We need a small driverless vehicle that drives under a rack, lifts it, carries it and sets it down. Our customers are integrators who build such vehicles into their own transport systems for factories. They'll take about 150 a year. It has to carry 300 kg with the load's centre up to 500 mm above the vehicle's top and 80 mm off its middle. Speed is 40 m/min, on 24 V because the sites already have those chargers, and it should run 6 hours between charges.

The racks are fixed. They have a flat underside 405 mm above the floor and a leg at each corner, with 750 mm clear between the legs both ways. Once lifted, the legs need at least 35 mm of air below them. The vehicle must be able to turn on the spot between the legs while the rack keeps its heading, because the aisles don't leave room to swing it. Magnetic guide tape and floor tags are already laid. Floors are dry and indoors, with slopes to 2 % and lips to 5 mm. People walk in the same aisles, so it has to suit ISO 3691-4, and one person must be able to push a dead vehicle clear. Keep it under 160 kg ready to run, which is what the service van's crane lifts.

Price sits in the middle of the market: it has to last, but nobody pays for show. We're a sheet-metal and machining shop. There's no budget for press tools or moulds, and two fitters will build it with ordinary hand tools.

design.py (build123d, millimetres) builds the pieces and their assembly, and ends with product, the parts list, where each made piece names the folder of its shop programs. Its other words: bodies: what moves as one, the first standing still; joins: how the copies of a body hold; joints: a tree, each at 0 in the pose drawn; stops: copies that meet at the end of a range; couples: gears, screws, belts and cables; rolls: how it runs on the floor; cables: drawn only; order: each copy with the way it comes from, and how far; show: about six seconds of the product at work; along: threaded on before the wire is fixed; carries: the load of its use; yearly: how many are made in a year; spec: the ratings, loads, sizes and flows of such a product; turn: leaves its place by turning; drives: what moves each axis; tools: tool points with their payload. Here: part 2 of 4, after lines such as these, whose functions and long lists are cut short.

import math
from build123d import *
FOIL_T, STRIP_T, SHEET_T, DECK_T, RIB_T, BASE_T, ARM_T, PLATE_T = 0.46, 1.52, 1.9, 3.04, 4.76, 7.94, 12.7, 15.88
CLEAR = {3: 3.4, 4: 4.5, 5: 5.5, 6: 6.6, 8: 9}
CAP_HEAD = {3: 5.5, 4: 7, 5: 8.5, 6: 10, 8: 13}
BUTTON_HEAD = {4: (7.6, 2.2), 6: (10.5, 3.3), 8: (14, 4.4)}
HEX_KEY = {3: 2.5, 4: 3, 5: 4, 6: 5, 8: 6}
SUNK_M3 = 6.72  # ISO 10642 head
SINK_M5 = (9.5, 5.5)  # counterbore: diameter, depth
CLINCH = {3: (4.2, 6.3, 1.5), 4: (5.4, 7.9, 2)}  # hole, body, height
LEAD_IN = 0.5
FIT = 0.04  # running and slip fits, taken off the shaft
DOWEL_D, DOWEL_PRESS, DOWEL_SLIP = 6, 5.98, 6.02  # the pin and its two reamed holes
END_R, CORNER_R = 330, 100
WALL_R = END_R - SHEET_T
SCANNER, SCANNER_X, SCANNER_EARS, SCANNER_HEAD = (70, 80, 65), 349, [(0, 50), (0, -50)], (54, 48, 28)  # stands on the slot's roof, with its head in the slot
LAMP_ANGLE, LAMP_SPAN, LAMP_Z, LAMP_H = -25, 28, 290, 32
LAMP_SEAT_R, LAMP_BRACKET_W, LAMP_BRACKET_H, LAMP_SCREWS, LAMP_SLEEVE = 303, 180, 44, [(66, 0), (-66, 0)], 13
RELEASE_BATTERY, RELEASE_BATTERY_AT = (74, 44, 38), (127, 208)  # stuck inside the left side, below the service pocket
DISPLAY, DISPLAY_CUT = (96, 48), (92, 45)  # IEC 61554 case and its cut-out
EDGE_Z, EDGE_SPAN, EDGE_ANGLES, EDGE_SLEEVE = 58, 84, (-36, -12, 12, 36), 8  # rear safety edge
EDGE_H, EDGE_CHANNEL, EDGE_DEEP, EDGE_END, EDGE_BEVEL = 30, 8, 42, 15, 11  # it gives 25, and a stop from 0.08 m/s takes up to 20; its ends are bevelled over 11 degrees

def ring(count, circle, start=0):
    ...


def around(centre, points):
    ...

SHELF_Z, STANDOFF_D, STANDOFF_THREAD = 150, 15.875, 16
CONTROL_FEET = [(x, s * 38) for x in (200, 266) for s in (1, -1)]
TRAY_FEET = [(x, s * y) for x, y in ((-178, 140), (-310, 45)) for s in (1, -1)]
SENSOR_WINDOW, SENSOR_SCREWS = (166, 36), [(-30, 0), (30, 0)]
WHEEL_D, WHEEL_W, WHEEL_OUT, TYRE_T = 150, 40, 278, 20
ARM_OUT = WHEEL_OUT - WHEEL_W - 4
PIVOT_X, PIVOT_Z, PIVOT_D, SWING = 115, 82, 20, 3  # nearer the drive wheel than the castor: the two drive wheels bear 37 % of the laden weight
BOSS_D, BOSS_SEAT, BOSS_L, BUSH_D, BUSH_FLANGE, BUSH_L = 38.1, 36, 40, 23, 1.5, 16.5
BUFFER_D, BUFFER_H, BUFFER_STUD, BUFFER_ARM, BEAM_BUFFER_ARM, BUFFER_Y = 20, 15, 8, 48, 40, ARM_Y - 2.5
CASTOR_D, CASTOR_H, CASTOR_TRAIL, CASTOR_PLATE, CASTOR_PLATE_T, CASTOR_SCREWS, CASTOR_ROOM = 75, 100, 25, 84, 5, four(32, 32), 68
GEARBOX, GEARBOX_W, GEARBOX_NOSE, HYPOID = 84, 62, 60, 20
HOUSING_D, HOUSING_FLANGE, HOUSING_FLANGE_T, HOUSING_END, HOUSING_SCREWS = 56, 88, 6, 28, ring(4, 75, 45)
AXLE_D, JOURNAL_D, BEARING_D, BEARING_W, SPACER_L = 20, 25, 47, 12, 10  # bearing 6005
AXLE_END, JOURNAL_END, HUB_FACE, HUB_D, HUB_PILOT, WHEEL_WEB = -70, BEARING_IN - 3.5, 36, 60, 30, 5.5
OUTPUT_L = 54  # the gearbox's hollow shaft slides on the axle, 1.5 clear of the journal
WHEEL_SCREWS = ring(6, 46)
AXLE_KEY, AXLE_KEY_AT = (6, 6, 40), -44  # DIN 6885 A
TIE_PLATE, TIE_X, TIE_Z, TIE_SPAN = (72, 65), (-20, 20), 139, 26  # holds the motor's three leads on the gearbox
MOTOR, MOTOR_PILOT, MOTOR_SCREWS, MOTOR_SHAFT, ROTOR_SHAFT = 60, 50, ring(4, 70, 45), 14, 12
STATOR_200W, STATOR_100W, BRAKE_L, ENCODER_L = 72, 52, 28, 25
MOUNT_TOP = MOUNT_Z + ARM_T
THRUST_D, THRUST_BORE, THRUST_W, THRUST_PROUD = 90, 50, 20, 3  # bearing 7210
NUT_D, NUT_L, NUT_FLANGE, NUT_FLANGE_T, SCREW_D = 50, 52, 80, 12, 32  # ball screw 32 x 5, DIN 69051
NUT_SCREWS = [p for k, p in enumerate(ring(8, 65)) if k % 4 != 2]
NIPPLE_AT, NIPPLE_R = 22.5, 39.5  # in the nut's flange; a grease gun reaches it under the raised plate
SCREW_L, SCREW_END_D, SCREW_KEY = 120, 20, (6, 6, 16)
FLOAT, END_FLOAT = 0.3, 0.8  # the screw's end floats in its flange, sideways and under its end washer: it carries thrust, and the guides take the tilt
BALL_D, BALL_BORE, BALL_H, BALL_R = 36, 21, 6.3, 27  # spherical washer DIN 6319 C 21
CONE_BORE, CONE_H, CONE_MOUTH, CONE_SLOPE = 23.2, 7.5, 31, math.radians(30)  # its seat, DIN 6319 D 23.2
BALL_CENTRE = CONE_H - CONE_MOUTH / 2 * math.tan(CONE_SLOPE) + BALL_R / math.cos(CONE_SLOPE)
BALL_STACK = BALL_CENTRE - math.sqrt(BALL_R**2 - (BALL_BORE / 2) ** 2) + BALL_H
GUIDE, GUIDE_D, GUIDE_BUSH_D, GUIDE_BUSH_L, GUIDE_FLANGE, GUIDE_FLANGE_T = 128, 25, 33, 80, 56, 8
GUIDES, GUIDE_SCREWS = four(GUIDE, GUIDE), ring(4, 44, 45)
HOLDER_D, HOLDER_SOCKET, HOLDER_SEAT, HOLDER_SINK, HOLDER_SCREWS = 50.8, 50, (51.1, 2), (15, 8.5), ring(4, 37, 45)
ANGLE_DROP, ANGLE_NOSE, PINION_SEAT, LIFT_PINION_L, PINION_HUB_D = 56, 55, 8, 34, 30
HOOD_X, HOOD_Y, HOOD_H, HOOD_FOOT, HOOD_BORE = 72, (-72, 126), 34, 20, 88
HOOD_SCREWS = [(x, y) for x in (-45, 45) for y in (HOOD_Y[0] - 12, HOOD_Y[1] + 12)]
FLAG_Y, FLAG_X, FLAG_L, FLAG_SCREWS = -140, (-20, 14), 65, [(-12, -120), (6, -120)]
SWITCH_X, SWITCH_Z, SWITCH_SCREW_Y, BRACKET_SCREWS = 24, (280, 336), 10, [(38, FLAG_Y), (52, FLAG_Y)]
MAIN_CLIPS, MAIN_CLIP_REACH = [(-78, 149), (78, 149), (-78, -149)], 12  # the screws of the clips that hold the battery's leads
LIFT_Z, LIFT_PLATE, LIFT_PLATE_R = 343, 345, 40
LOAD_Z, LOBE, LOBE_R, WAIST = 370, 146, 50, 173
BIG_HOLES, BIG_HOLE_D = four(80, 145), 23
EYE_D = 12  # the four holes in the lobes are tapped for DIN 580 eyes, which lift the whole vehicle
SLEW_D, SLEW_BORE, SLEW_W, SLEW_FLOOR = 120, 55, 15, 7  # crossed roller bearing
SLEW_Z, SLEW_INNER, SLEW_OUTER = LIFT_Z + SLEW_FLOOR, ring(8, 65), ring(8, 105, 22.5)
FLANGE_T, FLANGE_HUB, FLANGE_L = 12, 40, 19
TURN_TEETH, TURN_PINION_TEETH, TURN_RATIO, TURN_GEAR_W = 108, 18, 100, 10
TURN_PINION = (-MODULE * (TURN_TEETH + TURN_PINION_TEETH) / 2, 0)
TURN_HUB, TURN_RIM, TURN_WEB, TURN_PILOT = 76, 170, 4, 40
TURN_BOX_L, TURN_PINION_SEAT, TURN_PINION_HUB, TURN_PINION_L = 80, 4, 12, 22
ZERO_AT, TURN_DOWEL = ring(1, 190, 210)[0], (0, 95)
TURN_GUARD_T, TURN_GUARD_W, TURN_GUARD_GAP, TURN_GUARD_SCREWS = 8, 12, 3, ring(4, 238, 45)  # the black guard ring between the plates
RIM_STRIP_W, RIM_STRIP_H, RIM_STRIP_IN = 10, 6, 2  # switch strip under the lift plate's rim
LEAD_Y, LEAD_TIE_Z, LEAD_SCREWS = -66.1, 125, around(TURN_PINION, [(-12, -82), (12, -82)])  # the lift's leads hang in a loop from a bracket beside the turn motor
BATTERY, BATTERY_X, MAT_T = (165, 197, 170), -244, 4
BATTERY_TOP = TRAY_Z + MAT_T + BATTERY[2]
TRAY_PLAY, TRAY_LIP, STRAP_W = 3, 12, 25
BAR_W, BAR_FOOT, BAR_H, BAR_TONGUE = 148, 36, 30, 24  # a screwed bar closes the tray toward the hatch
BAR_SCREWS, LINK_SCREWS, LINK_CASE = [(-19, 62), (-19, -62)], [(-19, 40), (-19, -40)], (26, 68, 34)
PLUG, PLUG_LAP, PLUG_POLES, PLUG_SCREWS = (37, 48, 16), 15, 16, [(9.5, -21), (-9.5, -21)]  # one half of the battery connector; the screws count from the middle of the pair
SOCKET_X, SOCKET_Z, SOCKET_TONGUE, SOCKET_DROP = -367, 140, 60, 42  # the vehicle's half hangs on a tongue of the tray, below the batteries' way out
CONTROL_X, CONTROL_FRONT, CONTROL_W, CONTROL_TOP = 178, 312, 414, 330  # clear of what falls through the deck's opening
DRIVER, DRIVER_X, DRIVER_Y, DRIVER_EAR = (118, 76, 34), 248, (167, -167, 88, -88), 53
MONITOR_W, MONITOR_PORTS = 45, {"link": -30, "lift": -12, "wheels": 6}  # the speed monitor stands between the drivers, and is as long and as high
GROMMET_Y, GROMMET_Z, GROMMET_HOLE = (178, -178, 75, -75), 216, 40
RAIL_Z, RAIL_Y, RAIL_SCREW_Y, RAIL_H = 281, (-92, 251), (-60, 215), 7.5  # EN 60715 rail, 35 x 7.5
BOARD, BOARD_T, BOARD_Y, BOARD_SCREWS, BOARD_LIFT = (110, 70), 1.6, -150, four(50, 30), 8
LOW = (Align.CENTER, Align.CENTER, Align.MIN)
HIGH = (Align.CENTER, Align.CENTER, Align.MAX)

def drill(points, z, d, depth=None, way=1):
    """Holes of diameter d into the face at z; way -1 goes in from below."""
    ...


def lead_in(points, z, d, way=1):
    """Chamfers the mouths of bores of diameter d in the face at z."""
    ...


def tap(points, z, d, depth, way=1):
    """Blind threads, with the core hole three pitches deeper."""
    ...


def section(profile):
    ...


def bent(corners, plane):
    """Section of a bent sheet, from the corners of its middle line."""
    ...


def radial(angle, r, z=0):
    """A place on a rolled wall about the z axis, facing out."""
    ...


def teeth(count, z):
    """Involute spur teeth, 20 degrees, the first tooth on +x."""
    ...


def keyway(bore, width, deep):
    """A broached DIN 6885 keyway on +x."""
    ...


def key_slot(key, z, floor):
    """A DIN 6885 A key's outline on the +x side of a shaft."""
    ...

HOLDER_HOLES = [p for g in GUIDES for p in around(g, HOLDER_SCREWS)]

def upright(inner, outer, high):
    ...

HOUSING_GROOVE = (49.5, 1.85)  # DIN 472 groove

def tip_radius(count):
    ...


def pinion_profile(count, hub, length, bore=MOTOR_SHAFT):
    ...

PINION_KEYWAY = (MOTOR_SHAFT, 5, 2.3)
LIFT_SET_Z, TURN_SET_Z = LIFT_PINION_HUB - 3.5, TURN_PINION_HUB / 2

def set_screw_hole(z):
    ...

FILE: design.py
def make_flag():
    with BuildPart() as flag:
        extrude(bent([(-112, -SHEET_T / 2), (FLAG_Y, -SHEET_T / 2), (FLAG_Y, -FLAG_L)], Plane.YZ.offset(FLAG_X[0])), FLAG_X[1] - FLAG_X[0], dir=(1, 0, 0))
        drill(FLAG_SCREWS, 0, CLEAR[4])
    return flag.part


def make_lead_bracket():
    y = LEAD_Y - SHEET_T / 2
    with BuildPart() as bracket:
        extrude(bent([(y - 24, -SHEET_T / 2), (y, -SHEET_T / 2), (y, LEAD_TIE_Z - 10 - LIFT_Z)], Plane.YZ.offset(TURN_PINION[0])), 22, both=True)
        drill(LEAD_SCREWS, 0, CLEAR[4])
        with BuildSketch(Plane.XZ):
            with Locations(*[(TURN_PINION[0] + s * TIE_SPAN / 2, LEAD_TIE_Z - LIFT_Z) for s in (1, -1)]):
                SlotOverall(9, 3, rotation=90)
        extrude(amount=-2 * y, mode=Mode.SUBTRACT)
    return bracket.part


def make_gear_hood():
    rear, front, foot, top, relief = *HOOD_Y, SHEET_T / 2, HOOD_H - SHEET_T / 2, 5
    with BuildPart() as hood:
        extrude(bent([(rear - HOOD_FOOT, foot), (rear, foot), (rear, top), (front, top), (front, foot), (front + HOOD_FOOT, foot)], Plane.YZ), HOOD_X - relief, both=True)
        extrude(bent([(-HOOD_X, 3), (-HOOD_X, top), (HOOD_X, top), (HOOD_X, 3)], Plane.XZ.offset(relief - front)), front - rear - 2 * relief, dir=(0, -1, 0))
        drill([(0, 0)], HOOD_H, HOOD_BORE)
        drill(HOOD_SCREWS, SHEET_T, CLEAR[4])
    return hood.part


SWITCH_SCREWS = [(FLAG_Y + s * SWITCH_SCREW_Y, z) for z in SWITCH_Z for s in (1, -1)]


def make_switch_bracket():
    x = SWITCH_X + SHEET_T / 2
    with BuildPart() as bracket:
        extrude(bent([(60, SHEET_T / 2), (x, SHEET_T / 2), (x, SWITCH_Z[1] + 5 - MOUNT_TOP)], Plane.XZ.offset(-FLAG_Y)), 15, both=True)
        drill(BRACKET_SCREWS, SHEET_T, CLEAR[4])
        with Locations(*[Location((x, y, z - MOUNT_TOP), (0, 90, 0)) for y, z in SWITCH_SCREWS]):
            Hole(CLINCH[3][0] / 2)
    return bracket.part


# Lift plate, turntable and load plate

SLEW_RELIEF, EYE_SPOT = (92, 1), (31, 2)  # diameter, depth
TURN_GUARD_THREAD = 9


def make_lift_plate():
    with BuildPart() as plate:
        with BuildSketch():
            RectangleRounded(LIFT_PLATE, LIFT_PLATE, LIFT_PLATE_R)
        extrude(amount=PLATE_T)
        chamfer(plate.edges().group_by(Axis.Z)[-1], LEAD_IN)
        drill(BIG_HOLES, PLATE_T, *EYE_SPOT)  # for DIN 580 eyes, while the load plate is off
        drill(BIG_HOLES, PLATE_T, EYE_D)
        drill([(0, 0)], PLATE_T, SLEW_D, PLATE_T - SLEW_FLOOR)  # bearing seat and the holes below
        drill([(0, 0)], SLEW_FLOOR, *SLEW_RELIEF)
        drill([(0, 0)], PLATE_T, FLANGE_HUB)
        drill([TURN_PINION], PLATE_T, MOTOR_PILOT)
        drill(SLEW_OUTER + HOLDER_HOLES + around(TURN_PINION, MOTOR_SCREWS), PLATE_T, CLEAR[5])
        drill(HOLDER_HOLES + around(TURN_PINION, MOTOR_SCREWS), PLATE_T, *SINK_M5)
        drill(GUIDES, PLATE_T, CLEAR[8])
        drill(GUIDES, 0, *HOLDER_SEAT, -1)
        drill(GUIDES, PLATE_T, *HOLDER_SINK)
        drill(FLAG_SCREWS + LEAD_SCREWS, PLATE_T, 4)
        drill([ZERO_AT], PLATE_T, 8)
        tap(TURN_GUARD_SCREWS, PLATE_T, 3, TURN_GUARD_THREAD)
        lead_in([(0, 0)], PLATE_T, SLEW_D)
        for points, d in (([(0, 0)], FLANGE_HUB), ([TURN_PINION], MOTOR_PILOT), (GUIDES, HOLDER_SEAT[0])):
            lead_in(points, 0, d, -1)
    return plate.part


def lobes():
    """Four round lobes joined by hollow arcs."""
    hollow = (LOBE**2 + (WAIST - LOBE) ** 2 - LOBE_R**2) / (2 * (LOBE_R + LOBE - WAIST))
    centre = Vector(LOBE, LOBE)
    meet = centre + (Vector(0, WAIST + hollow) - centre).normalized() * LOBE_R
    with BuildSketch() as sketch:
        with BuildLine():
            for turn in range(0, 360, 90):
                ThreePointArc(*[p.rotate(Axis.Z, turn) for p in (Vector(meet.Y, meet.X), centre + centre.normalized() * LOBE_R, meet)])
                ThreePointArc(*[p.rotate(Axis.Z, turn) for p in (meet, Vector(0, WAIST), Vector(-meet.X, meet.Y))])
        make_face()
    return sketch.sketch


PILOT_DEEP, DOWEL_DEEP = 4, 8


def make_load_plate():
    with BuildPart() as plate:
        extrude(lobes(), PLATE_T, dir=(0, 0, 1))
        drill(BIG_HOLES, PLATE_T, BIG_HOLE_D)
        drill(GUIDES, PLATE_T, EYE_D)
        chamfer(plate.edges().group_by(Axis.Z)[-1], LEAD_IN)
        drill(SLEW_INNER, PLATE_T, CLEAR[5])
        drill(SLEW_INNER, PLATE_T, *SINK_M5)
        drill([(0, 0)], 0, TURN_PILOT, PILOT_DEEP, -1)
        lead_in([(0, 0)], 0, TURN_PILOT, -1)
        drill([TURN_DOWEL], 0, DOWEL_D + 0.1, DOWEL_DEEP, -1)
    return plate.part


TURN_SEAT = SLEW_Z + SLEW_W - LOAD_Z
TURN_GEAR = [(15, -TURN_GEAR_W), (tip_radius(TURN_TEETH), -TURN_GEAR_W, LEAD_IN), (tip_radius(TURN_TEETH), 0, LEAD_IN), ((TURN_PILOT - FIT) / 2, 0), ((TURN_PILOT - FIT) / 2, PILOT_DEEP - 1, LEAD_IN), (15, PILOT_DEEP - 1)]


def make_turn_gear():
    with BuildPart() as gear:
        revolve(section(TURN_GEAR))
        extrude(teeth(TURN_TEETH, -TURN_GEAR_W), 2 * TURN_GEAR_W, dir=(0, 0, 1), mode=Mode.INTERSECT)
        for inner, floor in ((SLEW_BORE - FIT, TURN_SEAT), (TURN_HUB, -TURN_WEB)):
            with BuildSketch(Plane.XY.offset(floor)):
                Circle(TURN_RIM / 2)
                Circle(inner / 2, mode=Mode.SUBTRACT)
            extrude(amount=-TURN_GEAR_W, mode=Mode.SUBTRACT)
        drill(SLEW_INNER, 0, CLEAR[5])
        drill([ZERO_AT], 0, 10)
        drill([TURN_DOWEL], 0, DOWEL_PRESS)
    return gear.part


def make_turn_pinion():
    with BuildPart() as pinion:
        revolve(section(pinion_profile(TURN_PINION_TEETH, TURN_PINION_HUB, TURN_PINION_L)))
        extrude(teeth(TURN_PINION_TEETH, 0), TURN_PINION_L, dir=(0, 0, 1), mode=Mode.INTERSECT)
        keyway(*PINION_KEYWAY)
        set_screw_hole(TURN_SET_Z)
    return pinion.part


def make_turn_guard():
    with BuildPart() as guard:
        with BuildSketch():
            for room, mode in ((TURN_GUARD_GAP + TURN_GUARD_W, Mode.ADD), (TURN_GUARD_GAP, Mode.SUBTRACT)):
                Circle(tip_radius(TURN_TEETH) + room, mode=mode)
                with Locations(TURN_PINION):
                    Circle(tip_radius(TURN_PINION_TEETH) + room, mode=mode)
        extrude(amount=TURN_GUARD_T)
        with Locations(*[(x, y, TURN_GUARD_T) for x, y in TURN_GUARD_SCREWS]):
            CounterSinkHole(CLEAR[3] / 2, SUNK_M3 / 2, counter_sink_angle=90)
    return guard.part


# Battery tray and control plate

TRAY_SCREWS = [(x - BATTERY_X, y) for x, y in TRAY_FEET]
TRAY_X, TRAY_Y = (BATTERY[0] + SHEET_T) / 2, BATTERY[1] + TRAY_PLAY + SHEET_T / 2  # to the middle of the lips
TRAY_NUTS = around((-BATTERY[0] / 2, 0), BAR_SCREWS)
SOCKET_NUTS = around((0, SOCKET_Z - SHELF_Z), PLUG_SCREWS)


def make_battery_tray():  # open toward the hatch
    floor, rear, relief, tongue = SHEET_T / 2, -BATTERY[0] / 2, 12, SOCKET_X - BATTERY_X + SHEET_T / 2
    with BuildPart() as tray:
        extrude(bent([(TRAY_X, TRAY_LIP), (TRAY_X, floor), (rear, floor)], Plane.XZ), TRAY_Y - relief, both=True)
        extrude(bent([(-TRAY_Y, TRAY_LIP), (-TRAY_Y, floor), (TRAY_Y, floor), (TRAY_Y, TRAY_LIP)], Plane.YZ), TRAY_X - relief, both=True)
        with BuildSketch():
            with Locations(*[(rear, y) for _, y in BAR_SCREWS]):
                RectangleRounded(2 * BAR_FOOT, BAR_TONGUE, 5)
        extrude(amount=SHEET_T)
        extrude(bent([(rear, floor), (tongue, floor), (tongue, -SOCKET_DROP)], Plane.XZ), SOCKET_TONGUE / 2, both=True)
        drill(TRAY_SCREWS, SHEET_T, CLEAR[6])
        drill(TRAY_NUTS, SHEET_T, CLINCH[4][0])
        with Locations(*[Location((tongue, y, z), (0, 90, 0)) for y, z in SOCKET_NUTS]):
            Cylinder(CLINCH[3][0] / 2, 2 * SHEET_T, mode=Mode.SUBTRACT)
    return tray.part


def make_battery_bar():  # its slots let it press the batteries against the front lip
    with BuildPart() as bar:
        extrude(bent([(-BAR_FOOT, SHEET_T / 2), (-SHEET_T / 2, SHEET_T / 2), (-SHEET_T / 2, BAR_H)], Plane.XZ), BAR_W / 2, both=True)
        with BuildSketch():
            with Locations(*BAR_SCREWS):
                SlotOverall(CLEAR[4] + 2 * TRAY_PLAY, CLEAR[4])
        extrude(amount=SHEET_T, mode=Mode.SUBTRACT)
        drill(LINK_SCREWS, SHEET_T, CLINCH[4][0])
    return bar.part


def make_battery_mat():
    with BuildPart() as mat:
        with BuildSketch():
            RectangleRounded(BATTERY[0] - 4, 2 * BATTERY[1] - 26, 6)
        extrude(amount=MAT_T)
        drill(TRAY_SCREWS, MAT_T, 13)
    return mat.part


FOOT_NUTS = [(DRIVER_X + s * DRIVER_EAR, y) for y in (*DRIVER_Y, 0) for s in (1, -1)]
BOARD_POSTS = around((BOARD_Y, RAIL_Z), BOARD_SCREWS)


def make_control_plate():
    x, z = CONTROL_X + SHEET_T / 2, SHEET_T / 2
    with BuildPart() as plate:
        extrude(bent([(CONTROL_FRONT, z), (x, z), (x, CONTROL_TOP - SHELF_Z)], Plane.XZ), CONTROL_W / 2, both=True)
        with Locations((x, 0, CONTROL_TOP - SHELF_Z)):
            Box(SHEET_T, RAIL_Y[1], 2 * (CONTROL_TOP - RAIL_Z), align=(Align.CENTER, Align.MIN, Align.MAX))  # an ear for the rail's end
        drill(CONTROL_FEET, SHEET_T, CLEAR[6])
        drill(FOOT_NUTS, SHEET_T, CLINCH[4][0])
        with BuildSketch(Plane.YZ.shift_origin((0, 0, -SHELF_Z))):
            with Locations(*[(y, GROMMET_Z) for y in GROMMET_Y]):
                Circle(GROMMET_HOLE / 2)
            with Locations(*[(y, RAIL_Z) for y in RAIL_SCREW_Y]):
                Circle(CLINCH[4][0] / 2)
            with Locations(*BOARD_POSTS):
                Circle(CLINCH[3][0] / 2)
        extrude(amount=CONTROL_FRONT, mode=Mode.SUBTRACT)
    return plate.part


def make_interface_board():
    with BuildPart() as board:
        with BuildSketch():
            Rectangle(*BOARD)
        extrude(amount=BOARD_T)
        drill(BOARD_SCREWS, BOARD_T, 3.2)
    return board.part


# Bought: fasteners, bearings and bushes

def make_cap_screw(d, length):  # ISO 4762
    with BuildPart() as screw:
        Cylinder(CAP_HEAD[d] / 2, d, align=LOW)
        chamfer(screw.edges().group_by(Axis.Z)[-1], d / 10)
        Cylinder(d / 2, length, align=HIGH)
        with BuildSketch(Plane.XY.offset(d)):
            RegularPolygon(HEX_KEY[d] / 2, 6, major_radius=False)
        extrude(amount=-0.55 * d, mode=Mode.SUBTRACT)
    return screw.part


def make_button_screw(d, length):  # ISO 7380
    head, high = BUTTON_HEAD[d]
    with BuildPart() as screw:
        revolve(section([(0, -length), (d / 2, -length), (d / 2, 0), (head / 2, 0), (head / 2, 0.2 * high), (0.4 * head, 0.65 * high), (0.25 * head, high), (0, high)]))
        with BuildSketch(Plane.XY.offset(high)):
            RegularPolygon(0.31 * d, 6, major_radius=False)
        extrude(amount=-0.7 * high, mode=Mode.SUBTRACT)
    return screw.part


def make_hex_screw():  # ISO 4017 M6 x 12
    with BuildPart() as screw:
        with BuildSketch():
            RegularPolygon(5, 6, major_radius=False)
        extrude(amount=4)
        Cylinder(3, 12, align=HIGH)
    return screw.part


def make_sunk_screw(length):  # ISO 10642 M3
    with BuildPart() as screw:
        revolve(section([(0, -length), (1.5, -length), (1.5, 1.5 - SUNK_M3 / 2), (SUNK_M3 / 2, 0), (0, 0)]))
        with BuildSketch():
            RegularPolygon(1, 6, major_radius=False)
        extrude(amount=-1.3, mode=Mode.SUBTRACT)
    return screw.part


def make_set_screw(d, length):  # ISO 4026
    with BuildPart() as screw:
        revolve(section([(0, -length), (d / 2, -length, 0.12 * d), (d / 2, 0), (0, 0)]))
        with BuildSketch():
            RegularPolygon(d / 4, 6, major_radius=False)
        extrude(amount=-0.6 * d, mode=Mode.SUBTRACT)
    return screw.part


def make_dowel():  # ISO 2338
    with BuildPart() as dowel:
        revolve(section([(0, 0), (DOWEL_D / 2, 0, 0.6), (DOWEL_D / 2, 16, 0.6), (0, 16)]))
    return dowel.part


def make_ring(bore, outside, high):
    with BuildPart() as part:
        with BuildSketch():
            Circle(outside / 2)
            Circle(bore / 2, mode=Mode.SUBTRACT)
        extrude(amount=high)
    return part.part


def make_clinch_nut(d):
    hole, body, high = CLINCH[d]
    with BuildPart() as nut:
        revolve(section([(d / 2, -0.9), (hole / 2, -0.9), (hole / 2, 0), (body / 2, 0), (body / 2, high), (d / 2, high)]))
    return nut.part


CLIP_T = 1.2  # ring thickness
CLIP_HOLE = 2  # plier holes
CLIP_WIDE = 4  # width of a lug, along the ring
PIN_CLIP, AXLE_CLIP = (4, 2.6, 3.6), (4.4, 3, 4.2)  # height of the lugs, ring's width opposite the gap, gap between the lugs


def make_clip_ring(groove, lug, back, gap):  # DIN 471
    inner = groove / 2  # it sits on the groove's floor
    across = gap / 2 + CLIP_WIDE / 2  # from the middle to a plier hole
    with BuildPart() as ring:
        with BuildSketch() as flat:
            with Locations((0, 0.2 * back)):
                Circle(inner + 0.8 * back)  # off centre: the ring thins towards its lugs
            with Locations((-across, -0.6 * inner), (across, -0.6 * inner)):
                Rectangle(CLIP_WIDE, inner + lug, align=(Align.CENTER, Align.MAX))
            Circle(inner + lug, mode=Mode.INTERSECT)
            Circle(inner, mode=Mode.SUBTRACT)
            Rectangle(gap, inner + 2 * lug, align=(Align.CENTER, Align.MAX), mode=Mode.SUBTRACT)
            fillet(flat.vertices(), 0.15 * back)
            down = math.sqrt((inner + lug - CLIP_HOLE) ** 2 - across**2)
            with Locations((-across, -down), (across, -down)):
                Circle(CLIP_HOLE / 2, mode=Mode.SUBTRACT)  # for the pliers
        extrude(amount=CLIP_T)
    return ring.part


BORE_CLIP_T = 1.75  # ring thickness
BORE_CLIP_LUG = 6.4  # height of the lugs, across the ring
BORE_CLIP_B = 4.4  # ring's width opposite the gap
BORE_CLIP_HOLE = 2.5  # plier holes
BORE_CLIP_GAP = 7.3  # gap between the lugs, fitted


def make_bore_clip_ring():
    outer = HOUSING_GROOVE[0] / 2  # it presses on the groove's floor
    reach, across = outer - BORE_CLIP_LUG + BORE_CLIP_HOLE, BORE_CLIP_GAP / 2 + BORE_CLIP_HOLE  # a plier hole from the middle of the ring, and of the gap
    turn = math.asin(across / reach)
    with BuildPart() as ring:
        with BuildSketch() as flat:
            Circle(outer + BORE_CLIP_B)
            with Locations((0, -0.2 * BORE_CLIP_B)):
                Circle(outer - 0.8 * BORE_CLIP_B, mode=Mode.SUBTRACT)  # off centre: the ring thins towards its lugs
            with Locations(Location((0, 0, 0), (0, 0, math.degrees(turn)))):
                with Locations((-BORE_CLIP_GAP / 4, -outer)):
                    Rectangle(2 * BORE_CLIP_HOLE + BORE_CLIP_GAP / 2, 2 * BORE_CLIP_LUG)
            mirror(about=Plane.YZ)
            Circle(outer, mode=Mode.INTERSECT)
            Rectangle(BORE_CLIP_GAP, 2 * outer, align=(Align.CENTER, Align.MAX), mode=Mode.SUBTRACT)
            fillet(flat.vertices(), 0.2 * BORE_CLIP_B)
            with Locations(*[(side * across, -reach * math.cos(turn)) for side in (-1, 1)]):
                Circle(BORE_CLIP_HOLE / 2, mode=Mode.SUBTRACT)  # for the pliers
        extrude(amount=BORE_CLIP_T)
    return ring.part


def make_key(key):  # DIN 6885 A
    with BuildPart() as part:
        extrude(key_slot(key, 0, 0), key[1])
    return part.part


def make_pivot_bush():
    with BuildPart() as bush:
        revolve(section([(PIVOT_D / 2, BUSH_FLANGE - BUSH_L), (BUSH_D / 2, BUSH_FLANGE - BUSH_L, 0.4), (BUSH_D / 2, 0), (15, 0), (15, BUSH_FLANGE), (PIVOT_D / 2, BUSH_FLANGE)]))
    return bush.part


def make_race(bore, outside, wide, split, ball, inner):
    # One ring of a rolling bearing; its row of balls or rollers is a ridge on the inner ring
    r = split / 2 + (0 if inner else 0.05)
    back = bore / 2 if inner else outside / 2
    with BuildPart() as race:
        revolve(section([(back, 0, 0.3), (r, 0, 0.5), (r, wide / 2 - ball), (r + ball, wide / 2), (r, wide / 2 + ball), (r, wide, 0.5), (back, wide, 0.3)]))
    return race.part


def make_slew_outer_ring():
    with BuildPart() as race:
        add(make_race(SLEW_BORE, SLEW_D, SLEW_W, 85, 4, False))
        drill(SLEW_OUTER, SLEW_W, CLEAR[5])
        drill(SLEW_OUTER, SLEW_W, *SINK_M5)
    return race.part


def make_slew_inner_ring():
    with BuildPart() as race:
        add(make_race(SLEW_BORE, SLEW_D, SLEW_W, 85, 4, True))
        drill(SLEW_INNER, SLEW_W, 5)
    return race.part


def make_guide_bush():
    with BuildPart() as bush:
        low = GUIDE_FLANGE_T - GUIDE_BUSH_L
        revolve(section([(GUIDE_D / 2 + 0.02, low), (GUIDE_BUSH_D / 2 - 0.01, low, 0.6), (GUIDE_BUSH_D / 2 - 0.01, 0), (GUIDE_FLANGE / 2, 0), (GUIDE_FLANGE / 2, GUIDE_FLANGE_T), (GUIDE_D / 2 + 0.02, GUIDE_FLANGE_T)]))
        drill(GUIDE_SCREWS, GUIDE_FLANGE_T, CLEAR[5])
        drill(GUIDE_SCREWS, GUIDE_FLANGE_T, 9, 5.1)
    return bush.part


def make_lock_washer():  # MB10; of its 13 outer tabs, one is bent into a slot of the nut
    tab, thick = 5.9, 1.25
    with BuildPart() as washer:
        with BuildSketch():
            Circle(31.2)
            Circle(THRUST_BORE / 2 + 0.05, mode=Mode.SUBTRACT)
            with Locations((22.5, 0)):
                Rectangle(5, tab, align=(Align.MIN, Align.CENTER))
        extrude(amount=thick)
        extrude(section([(30, 0), (31.2, 0), (32.6, -1.4), (32.6, -6), (33.8, -6), (33.8, -0.9), (31.6, thick), (30, thick)]), tab / 2, both=True)
        for k in range(1, 13):
            extrude(Rot(0, 0, 360 * k / 13) * section([(30, 0), (31.2, 0), (36.4, -2.4), (36.9, -1.3), (31.4, thick), (30, thick)]), tab / 2, both=True)
    return washer.part


def make_round_nut():  # KM10
    with BuildPart() as nut:
        revolve(section([(THRUST_BORE / 2, 0), (35, 0), (35, 11, 4), (THRUST_BORE / 2, 11)]))
        with PolarLocations(35, 4):
            Box(5, 6, 22, mode=Mode.SUBTRACT)
    return nut.part


SCREW_KEY_FLOOR, SCREW_KEY_AT, SCREW_END_L = SCREW_END_D / 2 - 3.5, BALL_STACK + FLANGE_L / 2, round(BALL_STACK + FLANGE_L + END_FLOAT)


def make_ball_screw():  # its ball track and the nut's balls are left plain
    end = (SCREW_END_D - FIT) / 2
    with BuildPart() as screw:
        revolve(section([(0, -SCREW_L), (SCREW_D / 2, -SCREW_L, 2), (SCREW_D / 2, 0), (end, 0), (end, SCREW_END_L, LEAD_IN), (0, SCREW_END_L)]))
        tap([(0, 0)], SCREW_END_L, 8, 20)
        extrude(key_slot(SCREW_KEY, SCREW_KEY_AT, SCREW_KEY_FLOOR), SCREW_END_D, mode=Mode.SUBTRACT)
    return screw.part


def make_cone_seat():
    with BuildPart() as seat:
        revolve(section([(CONE_BORE / 2, 0), (BALL_D / 2, 0), (BALL_D / 2, CONE_H), (CONE_MOUTH / 2, CONE_H), (CONE_BORE / 2, CONE_H - (CONE_MOUTH - CONE_BORE) / 2 * math.tan(CONE_SLOPE))]))
    return seat.part


def make_ball_washer():  # drawn as it lies in its seat
    with BuildPart() as washer:
        with Locations((0, 0, BALL_CENTRE)):
            Sphere(BALL_R)
        Cylinder(BALL_D / 2, BALL_STACK, align=LOW, mode=Mode.INTERSECT)
        drill([(0, 0)], BALL_STACK, BALL_BORE, BALL_STACK)
    return washer.part


NIPPLE = radial(NIPPLE_AT, NIPPLE_R, NUT_FLANGE_T / 2)
GREASE_NIPPLE_D = 6  # thread, major diameter
GREASE_NIPPLE_DEEP = 5.5  # length of the thread
GREASE_NIPPLE_AF = 7  # hexagon, across flats
GREASE_NIPPLE_BODY = 3  # height of the hexagon
GREASE_NIPPLE_ANGLE = 0  # the head's lean from the thread's axis
GREASE_NIPPLE_Z = 3  # height at which the head's axis leaves the thread's
GREASE_NIPPLE_OUT = 0  # along the head's axis to its foot
GREASE_NIPPLE_HEAD = 6.5  # diameter of the head's bead, which the coupler grips


def make_grease_nipple_nipple():
    lean = math.radians(GREASE_NIPPLE_ANGLE)
    along = (math.sin(lean), 0, math.cos(lean))
    with BuildPart() as nipple:
        Cylinder(GREASE_NIPPLE_D / 2, GREASE_NIPPLE_DEEP, align=(Align.CENTER, Align.CENTER, Align.MAX))
        chamfer(nipple.edges().group_by(Axis.Z)[0], 0.6)
        with BuildSketch():
            RegularPolygon(GREASE_NIPPLE_AF / 2, 6, major_radius=False, rotation=30)  # a flat faces +x
        extrude(amount=GREASE_NIPPLE_BODY)
        with BuildSketch(Plane(origin=(0, 0, GREASE_NIPPLE_Z), x_dir=(along[2], 0, -along[0]), z_dir=(0, -1, 0))):  # half the head
            f = GREASE_NIPPLE_OUT
            Polygon((0, 0), (3, 0), (3, f), (2.45, f + 1.4), (2.45, f + 2.8), (GREASE_NIPPLE_HEAD / 2, f + 3.8), (GREASE_NIPPLE_HEAD / 2, f + 4.9), (1.6, f + 7.5), (0, f + 7.5), align=None)
        revolve(axis=Axis((0, 0, GREASE_NIPPLE_Z), along))
        with Locations(Plane(origin=(0, 0, GREASE_NIPPLE_Z), x_dir=(along[2], 0, -along[0]), z_dir=along).offset(GREASE_NIPPLE_OUT + 7.5)):
            Cylinder(1, 1, mode=Mode.SUBTRACT)
            with Locations((0, 0, -0.9)):
                Sphere(0.9)  # the ball that closes it
        with Locations((0, 0, -GREASE_NIPPLE_DEEP)):
            Cylinder(1.25, GREASE_NIPPLE_DEEP + GREASE_NIPPLE_Z, align=(Align.CENTER, Align.CENTER, Align.MIN), mode=Mode.SUBTRACT)
    return nipple.part


def make_ball_nut():
    bore, low = SCREW_D / 2 + 0.03, NUT_FLANGE_T - NUT_L
    with BuildPart() as nut:
        revolve(section([(bore, low), ((NUT_D - FIT) / 2, low, 0.8), ((NUT_D - FIT) / 2, 0), (NUT_FLANGE / 2, 0), (NUT_FLANGE / 2, NUT_FLANGE_T), (bore, NUT_FLANGE_T)]))
        Box(NUT_FLANGE, 62, 2 * NUT_L, mode=Mode.INTERSECT)
        drill(NUT_SCREWS, NUT_FLANGE_T, CLEAR[8])
        with Locations(NIPPLE):
            Cylinder(5, 2, align=LOW, mode=Mode.SUBTRACT)
            Cylinder(3, 8, align=HIGH, mode=Mode.SUBTRACT)
            Cylinder(1.5, NIPPLE_R, align=HIGH, mode=Mode.SUBTRACT)  # the grease's way to the balls
    return nut.part


def make_cable_tie(plate):  # closed round the plate and the leads
    with BuildPart() as tie:
        with BuildSketch(Plane.YZ):
            with Locations((0, plate / 2 - 3.1)):
                Rectangle(TIE_SPAN - 1, plate + 8.2)
                Rectangle(TIE_SPAN - 3, plate + 6.2, mode=Mode.SUBTRACT)
        extrude(amount=1.8, both=True)
        with Locations((0, 0, plate)):
            Box(6, 6, 4.5, align=LOW)
    return tie.part


LOOP_D, LOOP_Z = 14, 10

def make_tie_mount():  # the cables pass along x
    with BuildPart() as mount:
        Box(12.5, 12.5, 3, align=LOW)
        with BuildSketch(Plane.YZ):
            with Locations((0, LOOP_Z)):
                Circle(LOOP_D / 2 + 1)
                Circle(LOOP_D / 2, mode=Mode.SUBTRACT)
        extrude(amount=1.8, both=True)
    return mount.part


MAIN_CLIP_T, MAIN_CLIP_Z = 2.4, 4.2


def make_main_clip():  # the screw stands at the origin, and the lead passes along x
    with BuildPart() as clip:
        with BuildSketch(Plane.YZ):
            with Locations((-5, 0)):
                Rectangle(MAIN_CLIP_REACH + 5, MAIN_CLIP_T, align=(Align.MIN, Align.MIN))
            with Locations((MAIN_CLIP_REACH, MAIN_CLIP_Z)):
                Circle(MAIN_CLIP_Z - 0.1)
                Circle(3, mode=Mode.SUBTRACT)
        extrude(amount=5, both=True)
        drill([(0, 0)], MAIN_CLIP_T, CLEAR[4])
    return clip.part


def make_buffer():
    with BuildPart() as buffer:
        Cylinder(BUFFER_D / 2, BUFFER_H, align=LOW)
        Cylinder(3, BUFFER_STUD, align=HIGH)
    return buffer.part


# Bought: wheels and castors

def make_wheel_centre():
    rim, inner, outer = WHEEL_D / 2 - TYRE_T, WHEEL_OUT - WHEEL_W - ARM_OUT, WHEEL_OUT - ARM_OUT
    with BuildPart() as centre:
        revolve(section([(HUB_PILOT / 2, HUB_FACE, LEAD_IN), (rim - 4, HUB_FACE), (rim - 4, inner), (rim, inner), (rim, outer), (rim - 6, outer), (rim - 9, HUB_FACE + WHEEL_WEB), (HUB_PILOT / 2, HUB_FACE + WHEEL_WEB)]))
        drill(WHEEL_SCREWS, outer, CLEAR[6])
    return centre.part


def make_tyre():
    with BuildPart() as tyre:
        with Locations((0, 0, WHEEL_OUT - ARM_OUT)):
            Cylinder(WHEEL_D / 2, WHEEL_W, align=HIGH)
        fillet(tyre.edges().filter_by(GeomType.CIRCLE), 3)
        Hole(WHEEL_D / 2 - TYRE_T, 2 * WHEEL_W)
    return tyre.part


CASTOR_AXLE = (-CASTOR_TRAIL, 0, CASTOR_D / 2 - CASTOR_H)


def make_castor_plate():
    with BuildPart() as plate:
        with BuildSketch():
            RectangleRounded(CASTOR_PLATE, CASTOR_PLATE, 8)
        extrude(amount=-CASTOR_PLATE_T)
        revolve(section([(0, -20), (10, -20), (10, -17.05), (6, -17.05), (6, -9), (27, -9), (27, -CASTOR_PLATE_T), (0, -CASTOR_PLATE_T)]))  # race and king pin
        drill(CASTOR_SCREWS, 0, CLEAR[6])
    return plate.part


def make_castor_fork():
    with BuildPart() as fork:
        with BuildSketch(Plane.XZ):
            with BuildLine():
                Polyline((22, -13), (-24, -13), (-CASTOR_TRAIL - 12, CASTOR_AXLE[2] - 10), (-CASTOR_TRAIL + 8, CASTOR_AXLE[2] - 10), (22, -22), close=True)
            make_face()
        extrude(amount=22, both=True)
        with Locations((0, 0, -17)):
            Box(CASTOR_PLATE, 36, CASTOR_H, align=HIGH, mode=Mode.SUBTRACT)
        with Locations((0, 0, -9)):
            Cylinder(29, 4, align=HIGH)
            Hole(6.03)
        with Locations(Location(CASTOR_AXLE, (90, 0, 0))):
            Cylinder(5, 50)
    return fork.part


def make_castor_wheel():
    r = CASTOR_D / 2
    with BuildPart() as wheel:
        revolve(section([(5.03, -17.9), (11, -17.9), (11, -16), (r, -16, 2), (r, -1.5, 1), (20, -1.5), (20, 1.5), (r, 1.5, 1), (r, 16, 2), (11, 16), (11, 17.9), (5.03, 17.9)]))  # twin treads
    return wheel.part


# Bought: servo gear motors. A motor hangs from its flange at z = 0; the gears inside are plain discs

def motor_square(z):
    with BuildSketch(Plane.XY.offset(z)) as sketch:
        Rectangle(MOTOR, MOTOR)
        chamfer(sketch.vertices(), 7)
    return sketch.sketch


def make_motor_stator(length):
    with BuildPart() as stator:
        extrude(motor_square(0), -length)
        with BuildSketch():
            RectangleRounded(MOTOR, MOTOR, 4)
        extrude(amount=-8)
        drill([(0, 0)], -10, 33, length - 20)
        drill([(0, 0)], 0, ROTOR_SHAFT + FIT)
    return stator.part


def make_motor_rotor(length, pinion, reach):
    shaft, tail = ROTOR_SHAFT / 2, -length - BRAKE_L - 10
    with BuildPart() as rotor:
        revolve(section([(0, tail), (shaft, tail), (shaft, 10.1 - length), (16, 10.1 - length), (16, -10.1), (shaft, -10.1), (shaft, reach - 12), (pinion / 2, reach - 12), (pinion / 2, reach), (0, reach)]))
    return rotor.part


def make_motor_brake(length):
    with BuildPart() as brake:
        extrude(motor_square(-length), -BRAKE_L)
        drill([(0, 0)], -length, ROTOR_SHAFT + 1, BRAKE_L)
    return brake.part


MOTOR_PLUGS, PLUG_OUT = (-17, 0, 17), MOTOR / 2 + 10  # power, encoder, brake


def make_motor_encoder(length):
    top = -length - BRAKE_L
    with BuildPart() as encoder:
        extrude(motor_square(top), -ENCODER_L)
        drill([(0, 0)], top, ROTOR_SHAFT + 1, 12)
        with BuildSketch(Plane.YZ.offset(MOTOR / 2)):
            with Locations(*[(y, top - ENCODER_L / 2) for y in MOTOR_PLUGS]):
                Circle(5.5)
        extrude(amount=PLUG_OUT - MOTOR / 2)
    return encoder.part


def make_drive_gearbox():  # hollow output along z, motor toward -x
    with BuildPart() as box:
        with BuildSketch():
            RectangleRounded(GEARBOX, GEARBOX, 10)
        extrude(amount=GEARBOX_W / 2, both=True)
        with BuildSketch(Plane.YZ.offset(-GEARBOX_NOSE)):
            with Locations((HYPOID, 0)):
                RectangleRounded(MOTOR, MOTOR, 4)
        extrude(amount=GEARBOX_NOSE - 20)
        Cylinder(36, 34, mode=Mode.SUBTRACT)
        Hole(15 + FIT / 2)
        with Locations(Location((0, HYPOID, 0), (0, 90, 0))):
            Cylinder(10, 45, align=HIGH, mode=Mode.SUBTRACT)
            Cylinder((ROTOR_SHAFT + FIT) / 2, GEARBOX_NOSE, align=HIGH, mode=Mode.SUBTRACT)
        for s in (1, -1):
            drill([(0, 0)], s * GEARBOX_W / 2, HOUSING_D, 2.5, s)
            drill(HOUSING_SCREWS, s * GEARBOX_W / 2, 6, 13.5, s)
    return box.part


def make_drive_output():
    end = OUTPUT_L / 2
    with BuildPart() as output:
        revolve(section([(AXLE_D / 2, -end, LEAD_IN), (15, -end), (15, -16.9), (18, -16.9), (18, -12), (15, -12), (15, 9.5), (34, 9.5), (34, 16.9), (15, 16.9), (15, end), (AXLE_D / 2, end, LEAD_IN)]))  # with its crown wheel
        keyway(AXLE_D, AXLE_KEY[0], 2.8)
    return output.part


def make_lift_gearbox():
    with BuildPart() as box:
        with BuildSketch():
            RectangleRounded(MOTOR, MOTOR, 4)
        extrude(amount=-ANGLE_DROP - MOTOR / 2 - 2)
        Cylinder((MOTOR_PILOT - FIT) / 2, 3, align=LOW)
        with BuildSketch(Plane.XZ.offset(-ANGLE_NOSE)):
            with Locations((0, -ANGLE_DROP)):
                RectangleRounded(MOTOR, MOTOR, 4)
        extrude(amount=12)
        with Locations(Location((0, 0, -ANGLE_DROP), (-90, 0, 0))):
            Cylinder(MOTOR / 2 - 3, ANGLE_NOSE - 6, align=LOW)
        drill([(0, 0)], 20 - ANGLE_DROP, 52, 32)
        drill([(0, 0)], 3, 17 + FIT, 45)
        with Locations(Location((0, 0, -ANGLE_DROP), (-90, 0, 0))):
            Cylinder((ROTOR_SHAFT + FIT) / 2, ANGLE_NOSE, align=LOW, mode=Mode.SUBTRACT)
        drill(MOTOR_SCREWS, 0, 5, 12)
    return box.part


def make_lift_output():
    end, shaft = PINION_SEAT + LIFT_PINION_L - 1, (MOTOR_SHAFT - FIT) / 2
    with BuildPart() as output:
        revolve(section([(0, 9.5 - ANGLE_DROP), (24, 9.5 - ANGLE_DROP), (24, 19.9 - ANGLE_DROP), (8.5, 19.9 - ANGLE_DROP), (8.5, PINION_SEAT), (shaft, PINION_SEAT), (shaft, end, LEAD_IN), (0, end)]))
        extrude(key_slot((4.96, 5, 25), PINION_SEAT + 16, 4), 5)
    return output.part


def make_turn_gearbox():
    with BuildPart() as box:
        Cylinder(MOTOR / 2, TURN_BOX_L, align=HIGH)
        with BuildSketch(Plane.XY.offset(-12), Plane.XY.offset(-TURN_BOX_L)):
            RectangleRounded(MOTOR, MOTOR, 4)
        extrude(amount=12)
        Cylinder((MOTOR_PILOT - FIT) / 2, 3, align=LOW)
        drill([(0, 0)], -20, 46, 45)
        drill([(0, 0)], 3, 17 + FIT, 25)
        drill([(0, 0)], -TURN_BOX_L, ROTOR_SHAFT + FIT, 20, -1)
        drill(MOTOR_SCREWS, 0, 5, 12)
    return box.part


def make_turn_output():
    end, shaft = TURN_PINION_SEAT + TURN_PINION_L - 0.5, (MOTOR_SHAFT - FIT) / 2
    with BuildPart() as output:
        revolve(section([(0, -48), (7.5, -48), (7.5, -64.9), (22, -64.9), (22, -20.1), (8.5, -20.1), (8.5, TURN_PINION_SEAT), (shaft, TURN_PINION_SEAT), (shaft, end, LEAD_IN), (0, end)]))  # with its planet carriers
        extrude(key_slot((4.96, 5, 16), TURN_PINION_SEAT + 11, 4), 5)
    return output.part


# Bought: controls, sensors and batteries

def make_button_barrel():
    with BuildPart() as barrel:
        revolve(section([(0, -18), (11, -18), (11, 0), (14, 0), (14, 6), (0, 6)]))
    return barrel.part


def make_button_bezel():
    with BuildPart() as bezel:
        with Locations((0, 0, 6)):
            Cylinder(14.75, 8, align=LOW)
        fillet(bezel.edges().group_by(Axis.Z)[-1], 2.2)
        Hole(11.3, 20)
    return bezel.part


def make_button_cap():
    with BuildPart() as cap:
        with Locations((0, 0, 6)):
            Cylinder(11.25, 7.6, align=LOW)
        fillet(cap.edges().group_by(Axis.Z)[-1], 0.8)
    return cap.part


def make_panel_nut():
    with BuildPart() as nut:
        with BuildSketch(Plane.XY.offset(-SHEET_T)):
            Circle(14)
            with PolarLocations(14, 12):
                Circle(1, mode=Mode.SUBTRACT)
            Circle(11, mode=Mode.SUBTRACT)
        extrude(amount=-5)
    return nut.part


CONTACT_DEEP, PANEL_UNIT_DEEP = 50, 30


def make_contact_block():
    with BuildPart() as block:
        with BuildSketch(Plane.XY.offset(-14)):
            RectangleRounded(30, 40, 2)
        extrude(amount=-10)
        with Locations((-5, 0, -24), (5, 0, -24)):
            Box(9.6, 38, CONTACT_DEEP - 24, align=HIGH)
        drill([(0, 0)], -14, 22, 4)
    return block.part


def make_stop_barrel():
    with BuildPart() as barrel:
        revolve(section([(0, -18), (11, -18), (11, 0), (14.75, 0), (14.75, 11, 1), (0, 11)]))
    return barrel.part


def make_stop_head():
    with BuildPart() as head:
        with Locations((0, 0, 15)):
            Cylinder(20, 11, align=LOW)
        fillet(head.edges().group_by(Axis.Z)[-1], 5)
        with Locations((0, 0, 11)):
            Cylinder(12, 4, align=LOW)
        drill([(0, 0)], 26, 16, 6)
        drill([(0, 0)], 20, 18, 2)
    return head.part


def make_stop_lock():
    with BuildPart() as lock:
        revolve(section([(0, 18), (9, 18), (9, 20), (8, 20), (8, 27, 0.6), (5.5, 27), (5.5, 26.4), (0, 26.4)]))
        with Locations((0, 0, 27)):
            Box(1.8, 8, 8, mode=Mode.SUBTRACT)
    return lock.part


def make_panel_unit(d, high):
    """A round unit in a 22 mm panel hole."""
    with BuildPart() as unit:
        revolve(section([(0, -PANEL_UNIT_DEEP), (9, -PANEL_UNIT_DEEP), (9, -12), (11, -12), (11, 0), (d / 2, 0), (d / 2, high, 2), (0, high)]))
    return unit.part


def make_sounder():
    with BuildPart() as sounder:
        add(make_panel_unit(44, 12))
        drill(ring(8, 24) + [(0, 0)], 12, 4, 5)
    return sounder.part


def make_charge_socket():
    with BuildPart() as socket:
        add(make_panel_unit(32, 10))
        drill(ring(3, 11, 90), 10, 4, 14)
    return socket.part


def make_isolator():
    with BuildPart() as isolator:
        add(make_panel_unit(44, 8))
        with BuildSketch(Plane.XY.offset(8)):
            SlotOverall(38, 10)
        extrude(amount=12)
    return isolator.part


AUX_REACH, AUX_DEEP = 24, (14, 28)


def make_isolator_contact():  # clips on the isolator's body, toward the charge socket
    with BuildPart() as contact:
        with BuildSketch(Plane.XY.offset(-AUX_DEEP[0])):
            Circle(11)
            Rectangle(AUX_REACH, 20, align=(Align.MIN, Align.CENTER))
            Circle(9, mode=Mode.SUBTRACT)
        extrude(amount=AUX_DEEP[0] - AUX_DEEP[1])
    return contact.part


def make_panel_fuse():
    with BuildPart() as holder:
        revolve(section([(0, -PANEL_UNIT_DEEP), (5.5, -PANEL_UNIT_DEEP), (5.5, -12), (6, -12), (6, 0), (8, 0), (8, 3), (6.5, 3), (6.5, 14, 1), (0, 14)]))
        with Locations((0, 0, 14)):
            Box(13, 1.5, 3, mode=Mode.SUBTRACT)
    return holder.part


def make_fuse_nut():
    with BuildPart() as nut:
        with BuildSketch(Plane.XY.offset(-SHEET_T)):
            RegularPolygon(7.5, 6, major_radius=False)
            Circle(6, mode=Mode.SUBTRACT)
        extrude(amount=-4)
    return nut.part


def make_release_battery():  # eight cells in their holder
    with BuildPart() as battery:
        with BuildSketch():
            RectangleRounded(*RELEASE_BATTERY[:2], 3)
        extrude(amount=RELEASE_BATTERY[2])
    return battery.part


DISPLAY_CASE = (DISPLAY_CUT[0] - 0.6, DISPLAY_CUT[1] - 0.6, 2)


def make_display():
    with BuildPart() as display:
        with BuildSketch():
            RectangleRounded(*DISPLAY, 2)
        extrude(amount=5)
        with BuildSketch():
            RectangleRounded(*DISPLAY_CASE)
        extrude(amount=-PANEL_UNIT_DEEP)
        with Locations((0, 0, 5)):
            Box(DISPLAY[0] - 14, DISPLAY[1] - 14, 2, mode=Mode.SUBTRACT)
    return display.part


def make_display_clamp():
    with BuildPart() as clamp:
        with BuildSketch(Plane.XY.offset(-SHEET_T)):
            RectangleRounded(DISPLAY[0] + 2, DISPLAY[1] + 3, 3)
            RectangleRounded(*DISPLAY_CASE, mode=Mode.SUBTRACT)
        extrude(amount=-10)
    return clamp.part


LAMP_L, LAMP_BASE_T, LAMP_BAR = 156, 5, (112, 15, 17)


def make_lamp_base():
    with BuildPart() as base:
        Box(LAMP_L, LAMP_H - 1, LAMP_BASE_T, align=LOW)
        Cylinder(LAMP_SLEEVE / 2, LAMP_BASE_T, align=HIGH)  # the leads' sleeve, through the bracket
        drill(LAMP_SCREWS, LAMP_BASE_T, CLEAR[3])
    return base.part


def make_lamp_lens():
    with BuildPart() as lens:
        with BuildSketch(Plane.XZ):
            with BuildLine():
                Polyline((-LAMP_L / 2, 11), (-LAMP_L / 2, LAMP_BASE_T), (LAMP_L / 2, LAMP_BASE_T), (LAMP_L / 2, 11))
                ThreePointArc((LAMP_L / 2, 11), (0, 20), (-LAMP_L / 2, 11))
            make_face()
        extrude(amount=(LAMP_H - 1) / 2, both=True)
        fillet(lens.edges().filter_by(Axis.Z), 5)
        with BuildSketch(Plane.XY.offset(LAMP_BASE_T)):  # raised bar over the row of LEDs
            SlotOverall(*LAMP_BAR[:2])
        extrude(amount=LAMP_BAR[2])
        fillet(lens.edges().group_by(Axis.Z)[-1], 1.5)
        with Locations((0, 0, LAMP_BASE_T + LAMP_BAR[2])):
            with GridLocations(16, 0, 6, 1):
                Box(0.8, LAMP_BAR[1], 1, mode=Mode.SUBTRACT)
        drill(LAMP_SCREWS, 25, 8)
    return lens.part


def make_edge_channel():
    with BuildPart() as channel:
        revolve(upright(END_R, END_R + EDGE_CHANNEL, EDGE_H), revolution_arc=EDGE_SPAN)
        with Locations(*[radial(a + EDGE_SPAN / 2, END_R) for a in EDGE_ANGLES]):
            Cylinder(2, 15, mode=Mode.SUBTRACT)
        with Locations(radial(EDGE_SPAN / 2, END_R)):
            Cylinder(EDGE_SLEEVE / 2, 20, mode=Mode.SUBTRACT)
    return channel.part


def make_edge_rubber():  # its hollow chamber is drawn solid
    foot, nose, half = END_R + EDGE_CHANNEL, END_R + EDGE_DEEP, EDGE_H / 2
    bevel = [(nose, EDGE_BEVEL), (END_R + EDGE_END, 0), (END_R + EDGE_END, -1), (nose + 10, -1), (nose + 10, EDGE_BEVEL)]  # radius, degrees from an end
    with BuildPart() as rubber:
        revolve(section([(foot, -half), (nose, -half, 8), (nose, half, 8), (foot, half)]), revolution_arc=EDGE_SPAN)
        for end, way in ((0, 1), (EDGE_SPAN, -1)):
            with BuildSketch():
                Polygon(*[tuple(Vector(r, 0).rotate(Axis.Z, end + way * a))[:2] for r, a in bevel], align=None)
            extrude(amount=EDGE_H, both=True, mode=Mode.SUBTRACT)
        with Locations(radial(EDGE_SPAN / 2, WALL_R - 4)):
            Cylinder(EDGE_SLEEVE / 2, 16, align=LOW)  # the lead's sleeve, through the shell
    return rubber.part


def make_rim_strip():
    with BuildPart() as strip:
        with BuildSketch():
            for inset, mode in ((RIM_STRIP_IN, Mode.ADD), (RIM_STRIP_IN + RIM_STRIP_W, Mode.SUBTRACT)):
                RectangleRounded(LIFT_PLATE - 2 * inset, LIFT_PLATE - 2 * inset, LIFT_PLATE_R - inset, mode=mode)
        extrude(amount=-RIM_STRIP_H)
    return strip.part


def make_floor_sensor(length):
    with BuildPart() as sensor:
        with BuildSketch():
            RectangleRounded(length, 30, 3)
        extrude(amount=-20)
        Cylinder(5, 10, align=LOW)
        drill(SENSOR_SCREWS, 0, 4, 9)
    return sensor.part


def make_slot_switch():  # the fork points to +z
    with BuildPart() as switch:
        Box(7, 27, 4, align=LOW)
        Box(7, 13, 20, align=LOW)
        with Locations((0, 0, 8)):
            Box(7, 5, 20, align=LOW, mode=Mode.SUBTRACT)
        drill([(0, SWITCH_SCREW_Y), (0, -SWITCH_SCREW_Y)], 4, CLEAR[3])
    return switch.part


def make_zero_sensor():
    with BuildPart() as sensor:
        Cylinder(4, 32, align=HIGH)
    return sensor.part


def make_sensor_nut():  # ISO 4035 M8 x 1
    with BuildPart() as nut:
        with BuildSketch():
            RegularPolygon(6.5, 6, major_radius=False)
            Circle(4, mode=Mode.SUBTRACT)
        extrude(amount=4)
    return nut.part


POLE_WASHER, POLE_SPRING = (6.4, 12, 1.6), (6.4, 12, 0.5)
POLE_X, POLE_Y, POLE_D, POLE_DROP, POLE_Z = 28 - BATTERY[0] / 2, 73, 16, 14, BATTERY[2] - 8
POLE_PAIR = [(POLE_X, POLE_Y), (POLE_X, -POLE_Y)]


def make_battery():
    with BuildPart() as battery:
        with BuildSketch():
            RectangleRounded(BATTERY[0], BATTERY[1], 8)
        extrude(amount=BATTERY[2])
        chamfer(battery.edges().group_by(Axis.Z)[-1], 2.5)
        with Locations(*[(POLE_X - 10, s * (POLE_Y + 7), BATTERY[2]) for s in (1, -1)]):
            Box(52, 44, 2 * POLE_DROP, mode=Mode.SUBTRACT)
        with Locations(*[(x, y, POLE_Z) for x, y in POLE_PAIR]):
            Cylinder(POLE_D / 2, POLE_DROP, align=HIGH)
        drill(POLE_PAIR, POLE_Z, 6, 12)
    return battery.part


def make_battery_strap():  # drawn tight round one battery and the tray, with its buckle toward the hatch
    lip, side, top = TRAY_X + SHEET_T / 2, BATTERY[0] / 2, BATTERY_TOP - SHELF_Z
    corners = [(lip, 0), (lip, TRAY_LIP), (side, top - 2.5), (side - 2.5, top), (2.5 - side, top), (-side, top - 2.5), (-side, 0)]
    with BuildPart() as strap:
        with BuildSketch(Plane.XZ):
            inside = Polygon(*corners, align=None)
            offset(amount=1.2)
            add(inside, mode=Mode.SUBTRACT)
        extrude(amount=STRAP_W / 2, both=True)
        with Locations((-side - 4, 0, top / 2)):
            Box(6, STRAP_W + 7, 40)
    return strap.part


def make_link_fuse():  # in its covered holder, along y; the leads come in from above
    with BuildPart() as fuse:
        with BuildSketch():
            SlotOverall(2 * LINK_SCREWS[0][1] + 14, 14, rotation=90)
        extrude(amount=3)
        with BuildSketch():
            RectangleRounded(*LINK_CASE[:2], 3)
        extrude(amount=LINK_CASE[2])
        drill([(0, y) for _, y in LINK_SCREWS], 3, CLEAR[4])
    return fuse.part


def make_battery_plug():  # both halves are alike: their noses lap at the origin, and the leads leave toward -y; the contacts are left out
    wide, long, thick = PLUG
    with BuildPart() as plug:
        with BuildSketch(Plane.XZ.offset(-PLUG_LAP / 2)):
            RectangleRounded(wide, thick, 2)
        extrude(amount=long)
        Box(wide, PLUG_LAP, thick, align=LOW, mode=Mode.SUBTRACT)
        with Locations(*[Location((s * PLUG_POLES / 2, PLUG_LAP / 2 - long, 0), (90, 0, 0)) for s in (1, -1)]):
            Cylinder(4.5, 12, align=HIGH, mode=Mode.SUBTRACT)
        drill(PLUG_SCREWS, thick / 2, CLEAR[3])
    return plug.part


def make_pole_boot():  # grips the pole, and covers screw and lug
    wall, tail = 1.5, (24, 12, 12.5)
    with BuildPart() as boot:
        with Locations((0, 0, -5)):
            Cylinder(POLE_D / 2 + wall, 14 + wall, align=LOW)
            Box(tail[0], tail[1] + 2 * wall, tail[2] + wall, align=(Align.MIN, Align.CENTER, Align.MIN))
            Cylinder(POLE_D / 2, 14, align=LOW, mode=Mode.SUBTRACT)
            Box(*tail, align=(Align.MIN, Align.CENTER, Align.MIN), mode=Mode.SUBTRACT)
    return boot.part


EYE_HOLE = 6.4  # hole in the palm
EYE_B = 11  # palm width
EYE_T = 2.0  # palm thickness
EYE_L = 26  # length overall
EYE_TUBE = 6.8  # tube diameter
EYE_INNER = 4.8  # tube bore
EYE_BARREL = 9  # tube length for the crimp


def make_eye_lug():
    end = EYE_L - EYE_B / 2
    with BuildPart() as lug:
        with BuildSketch():
            Circle(EYE_B / 2)
            with Locations((EYE_B / 4, 0)):
                Rectangle(EYE_B / 2 + 0.2, EYE_B)
            Circle(EYE_HOLE / 2, mode=Mode.SUBTRACT)
        extrude(amount=EYE_T)
        with BuildSketch(Plane.YZ.offset(EYE_B / 2)):  # the flat palm opens into the tube
            with Locations((0, EYE_T / 2)):
                RectangleRounded(EYE_B, EYE_T, 0.2 * EYE_T)
        with BuildSketch(Plane.YZ.offset(end - EYE_BARREL)):
            with Locations((0, EYE_TUBE / 2)):
                RectangleRounded(EYE_TUBE, EYE_TUBE, EYE_TUBE / 2 - 0.02)  # as good as round
        loft()
        with BuildSketch(Plane.YZ.offset(end - EYE_BARREL)):
            with Locations((0, EYE_TUBE / 2)):
                Circle(EYE_TUBE / 2)
        extrude(amount=EYE_BARREL)
        with BuildSketch(Plane.YZ.offset(end)):
            with Locations((0, EYE_TUBE / 2)):
                Circle(EYE_INNER / 2)
        extrude(amount=-EYE_BARREL, mode=Mode.SUBTRACT)
        with Locations((end - EYE_BARREL + 1.3, 0, EYE_TUBE)):
            Cylinder(0.8, EYE_TUBE, mode=Mode.SUBTRACT)  # to see that the wire is home
    return lug.part


DRIVER_PORTS = {"enable": -38, "motor": -20, "encoder": -2, "supply": 16, "bus": 34}


def make_driver(wide=DRIVER[1], ports=DRIVER_PORTS, socket_l=44):
    with BuildPart() as driver:
        Box(DRIVER[0], wide, 3, align=LOW)
        Box(DRIVER[0] - 26, wide, DRIVER[2] - 6, align=LOW)
        with Locations(*[(x, 0, 0) for x in ports.values()]):
            Box(11, socket_l, DRIVER[2], align=LOW)  # sockets
        drill([(DRIVER_EAR, 0), (-DRIVER_EAR, 0)], 3, CLEAR[4])
    return driver.part


def make_speed_monitor():
    return make_driver(MONITOR_W, MONITOR_PORTS, 36)


def make_scanner():  # hung head down: it sweeps 190 degrees through the slot, 170 above the floor
    root, tip, drop = SCANNER_HEAD
    with BuildPart() as scanner:
        with BuildSketch():
            SlotOverall(2 * SCANNER_EARS[0][1] + 16, 16, rotation=90)
        extrude(amount=3)
        with BuildSketch():
            RectangleRounded(*SCANNER[:2], 10)
        extrude(amount=SCANNER[2])
        Cone(tip / 2, root / 2, drop, align=HIGH)
        drill(SCANNER_EARS, 3, CLEAR[4])
    return scanner.part


RUBBER_T = SHEET_T  # panel thickness
RUBBER_BORE = 32  # bore, for the cable
RUBBER_OD = 48  # flange diameter
RUBBER_F = 2.2  # flange thickness, each side
RUBBER_H = RUBBER_T + 2 * RUBBER_F  # height over all
RUBBER_SKIN = 0  # skin that closes the bore at the outer face, 0 if open


def make_rubber_grommet():
    with BuildPart() as grommet:
        with Locations((0, 0, RUBBER_F / 2), (0, 0, -RUBBER_T - RUBBER_F / 2)):
            Cylinder(RUBBER_OD / 2, RUBBER_F)
        fillet(grommet.edges(), 0.4 * RUBBER_F)
        with Locations((0, 0, -RUBBER_T / 2)):
            Cylinder(GROMMET_HOLE / 2, RUBBER_T)  # the groove that the panel sits in
        with Locations((0, 0, RUBBER_F - RUBBER_SKIN)):
            Cylinder(RUBBER_BORE / 2, RUBBER_H - RUBBER_SKIN, align=(Align.CENTER, Align.CENTER, Align.MAX), mode=Mode.SUBTRACT)
        rims = grommet.edges().filter_by(GeomType.CIRCLE).filter_by(lambda e: abs(e.radius - RUBBER_BORE / 2) < 0.01).sort_by(Axis.Z)
        fillet(rims[:1] if RUBBER_SKIN else rims, 0.2 * RUBBER_F)
    return grommet.part


def make_rail():  # along x, on z = 0
    half = [(13.5, 0), (13.5, RAIL_H - 1), (17.5, RAIL_H - 1), (17.5, RAIL_H), (12.5, RAIL_H), (12.5, 1)]
    with BuildPart() as rail:
        with BuildSketch(Plane.YZ.offset(RAIL_Y[0])):
            Polygon(*half, *[(-y, z) for y, z in half[::-1]], align=None)
        extrude(amount=RAIL_Y[1] - RAIL_Y[0])
        drill([(x, 0) for x in RAIL_SCREW_Y], 1, CLEAR[4])
    return rail.part
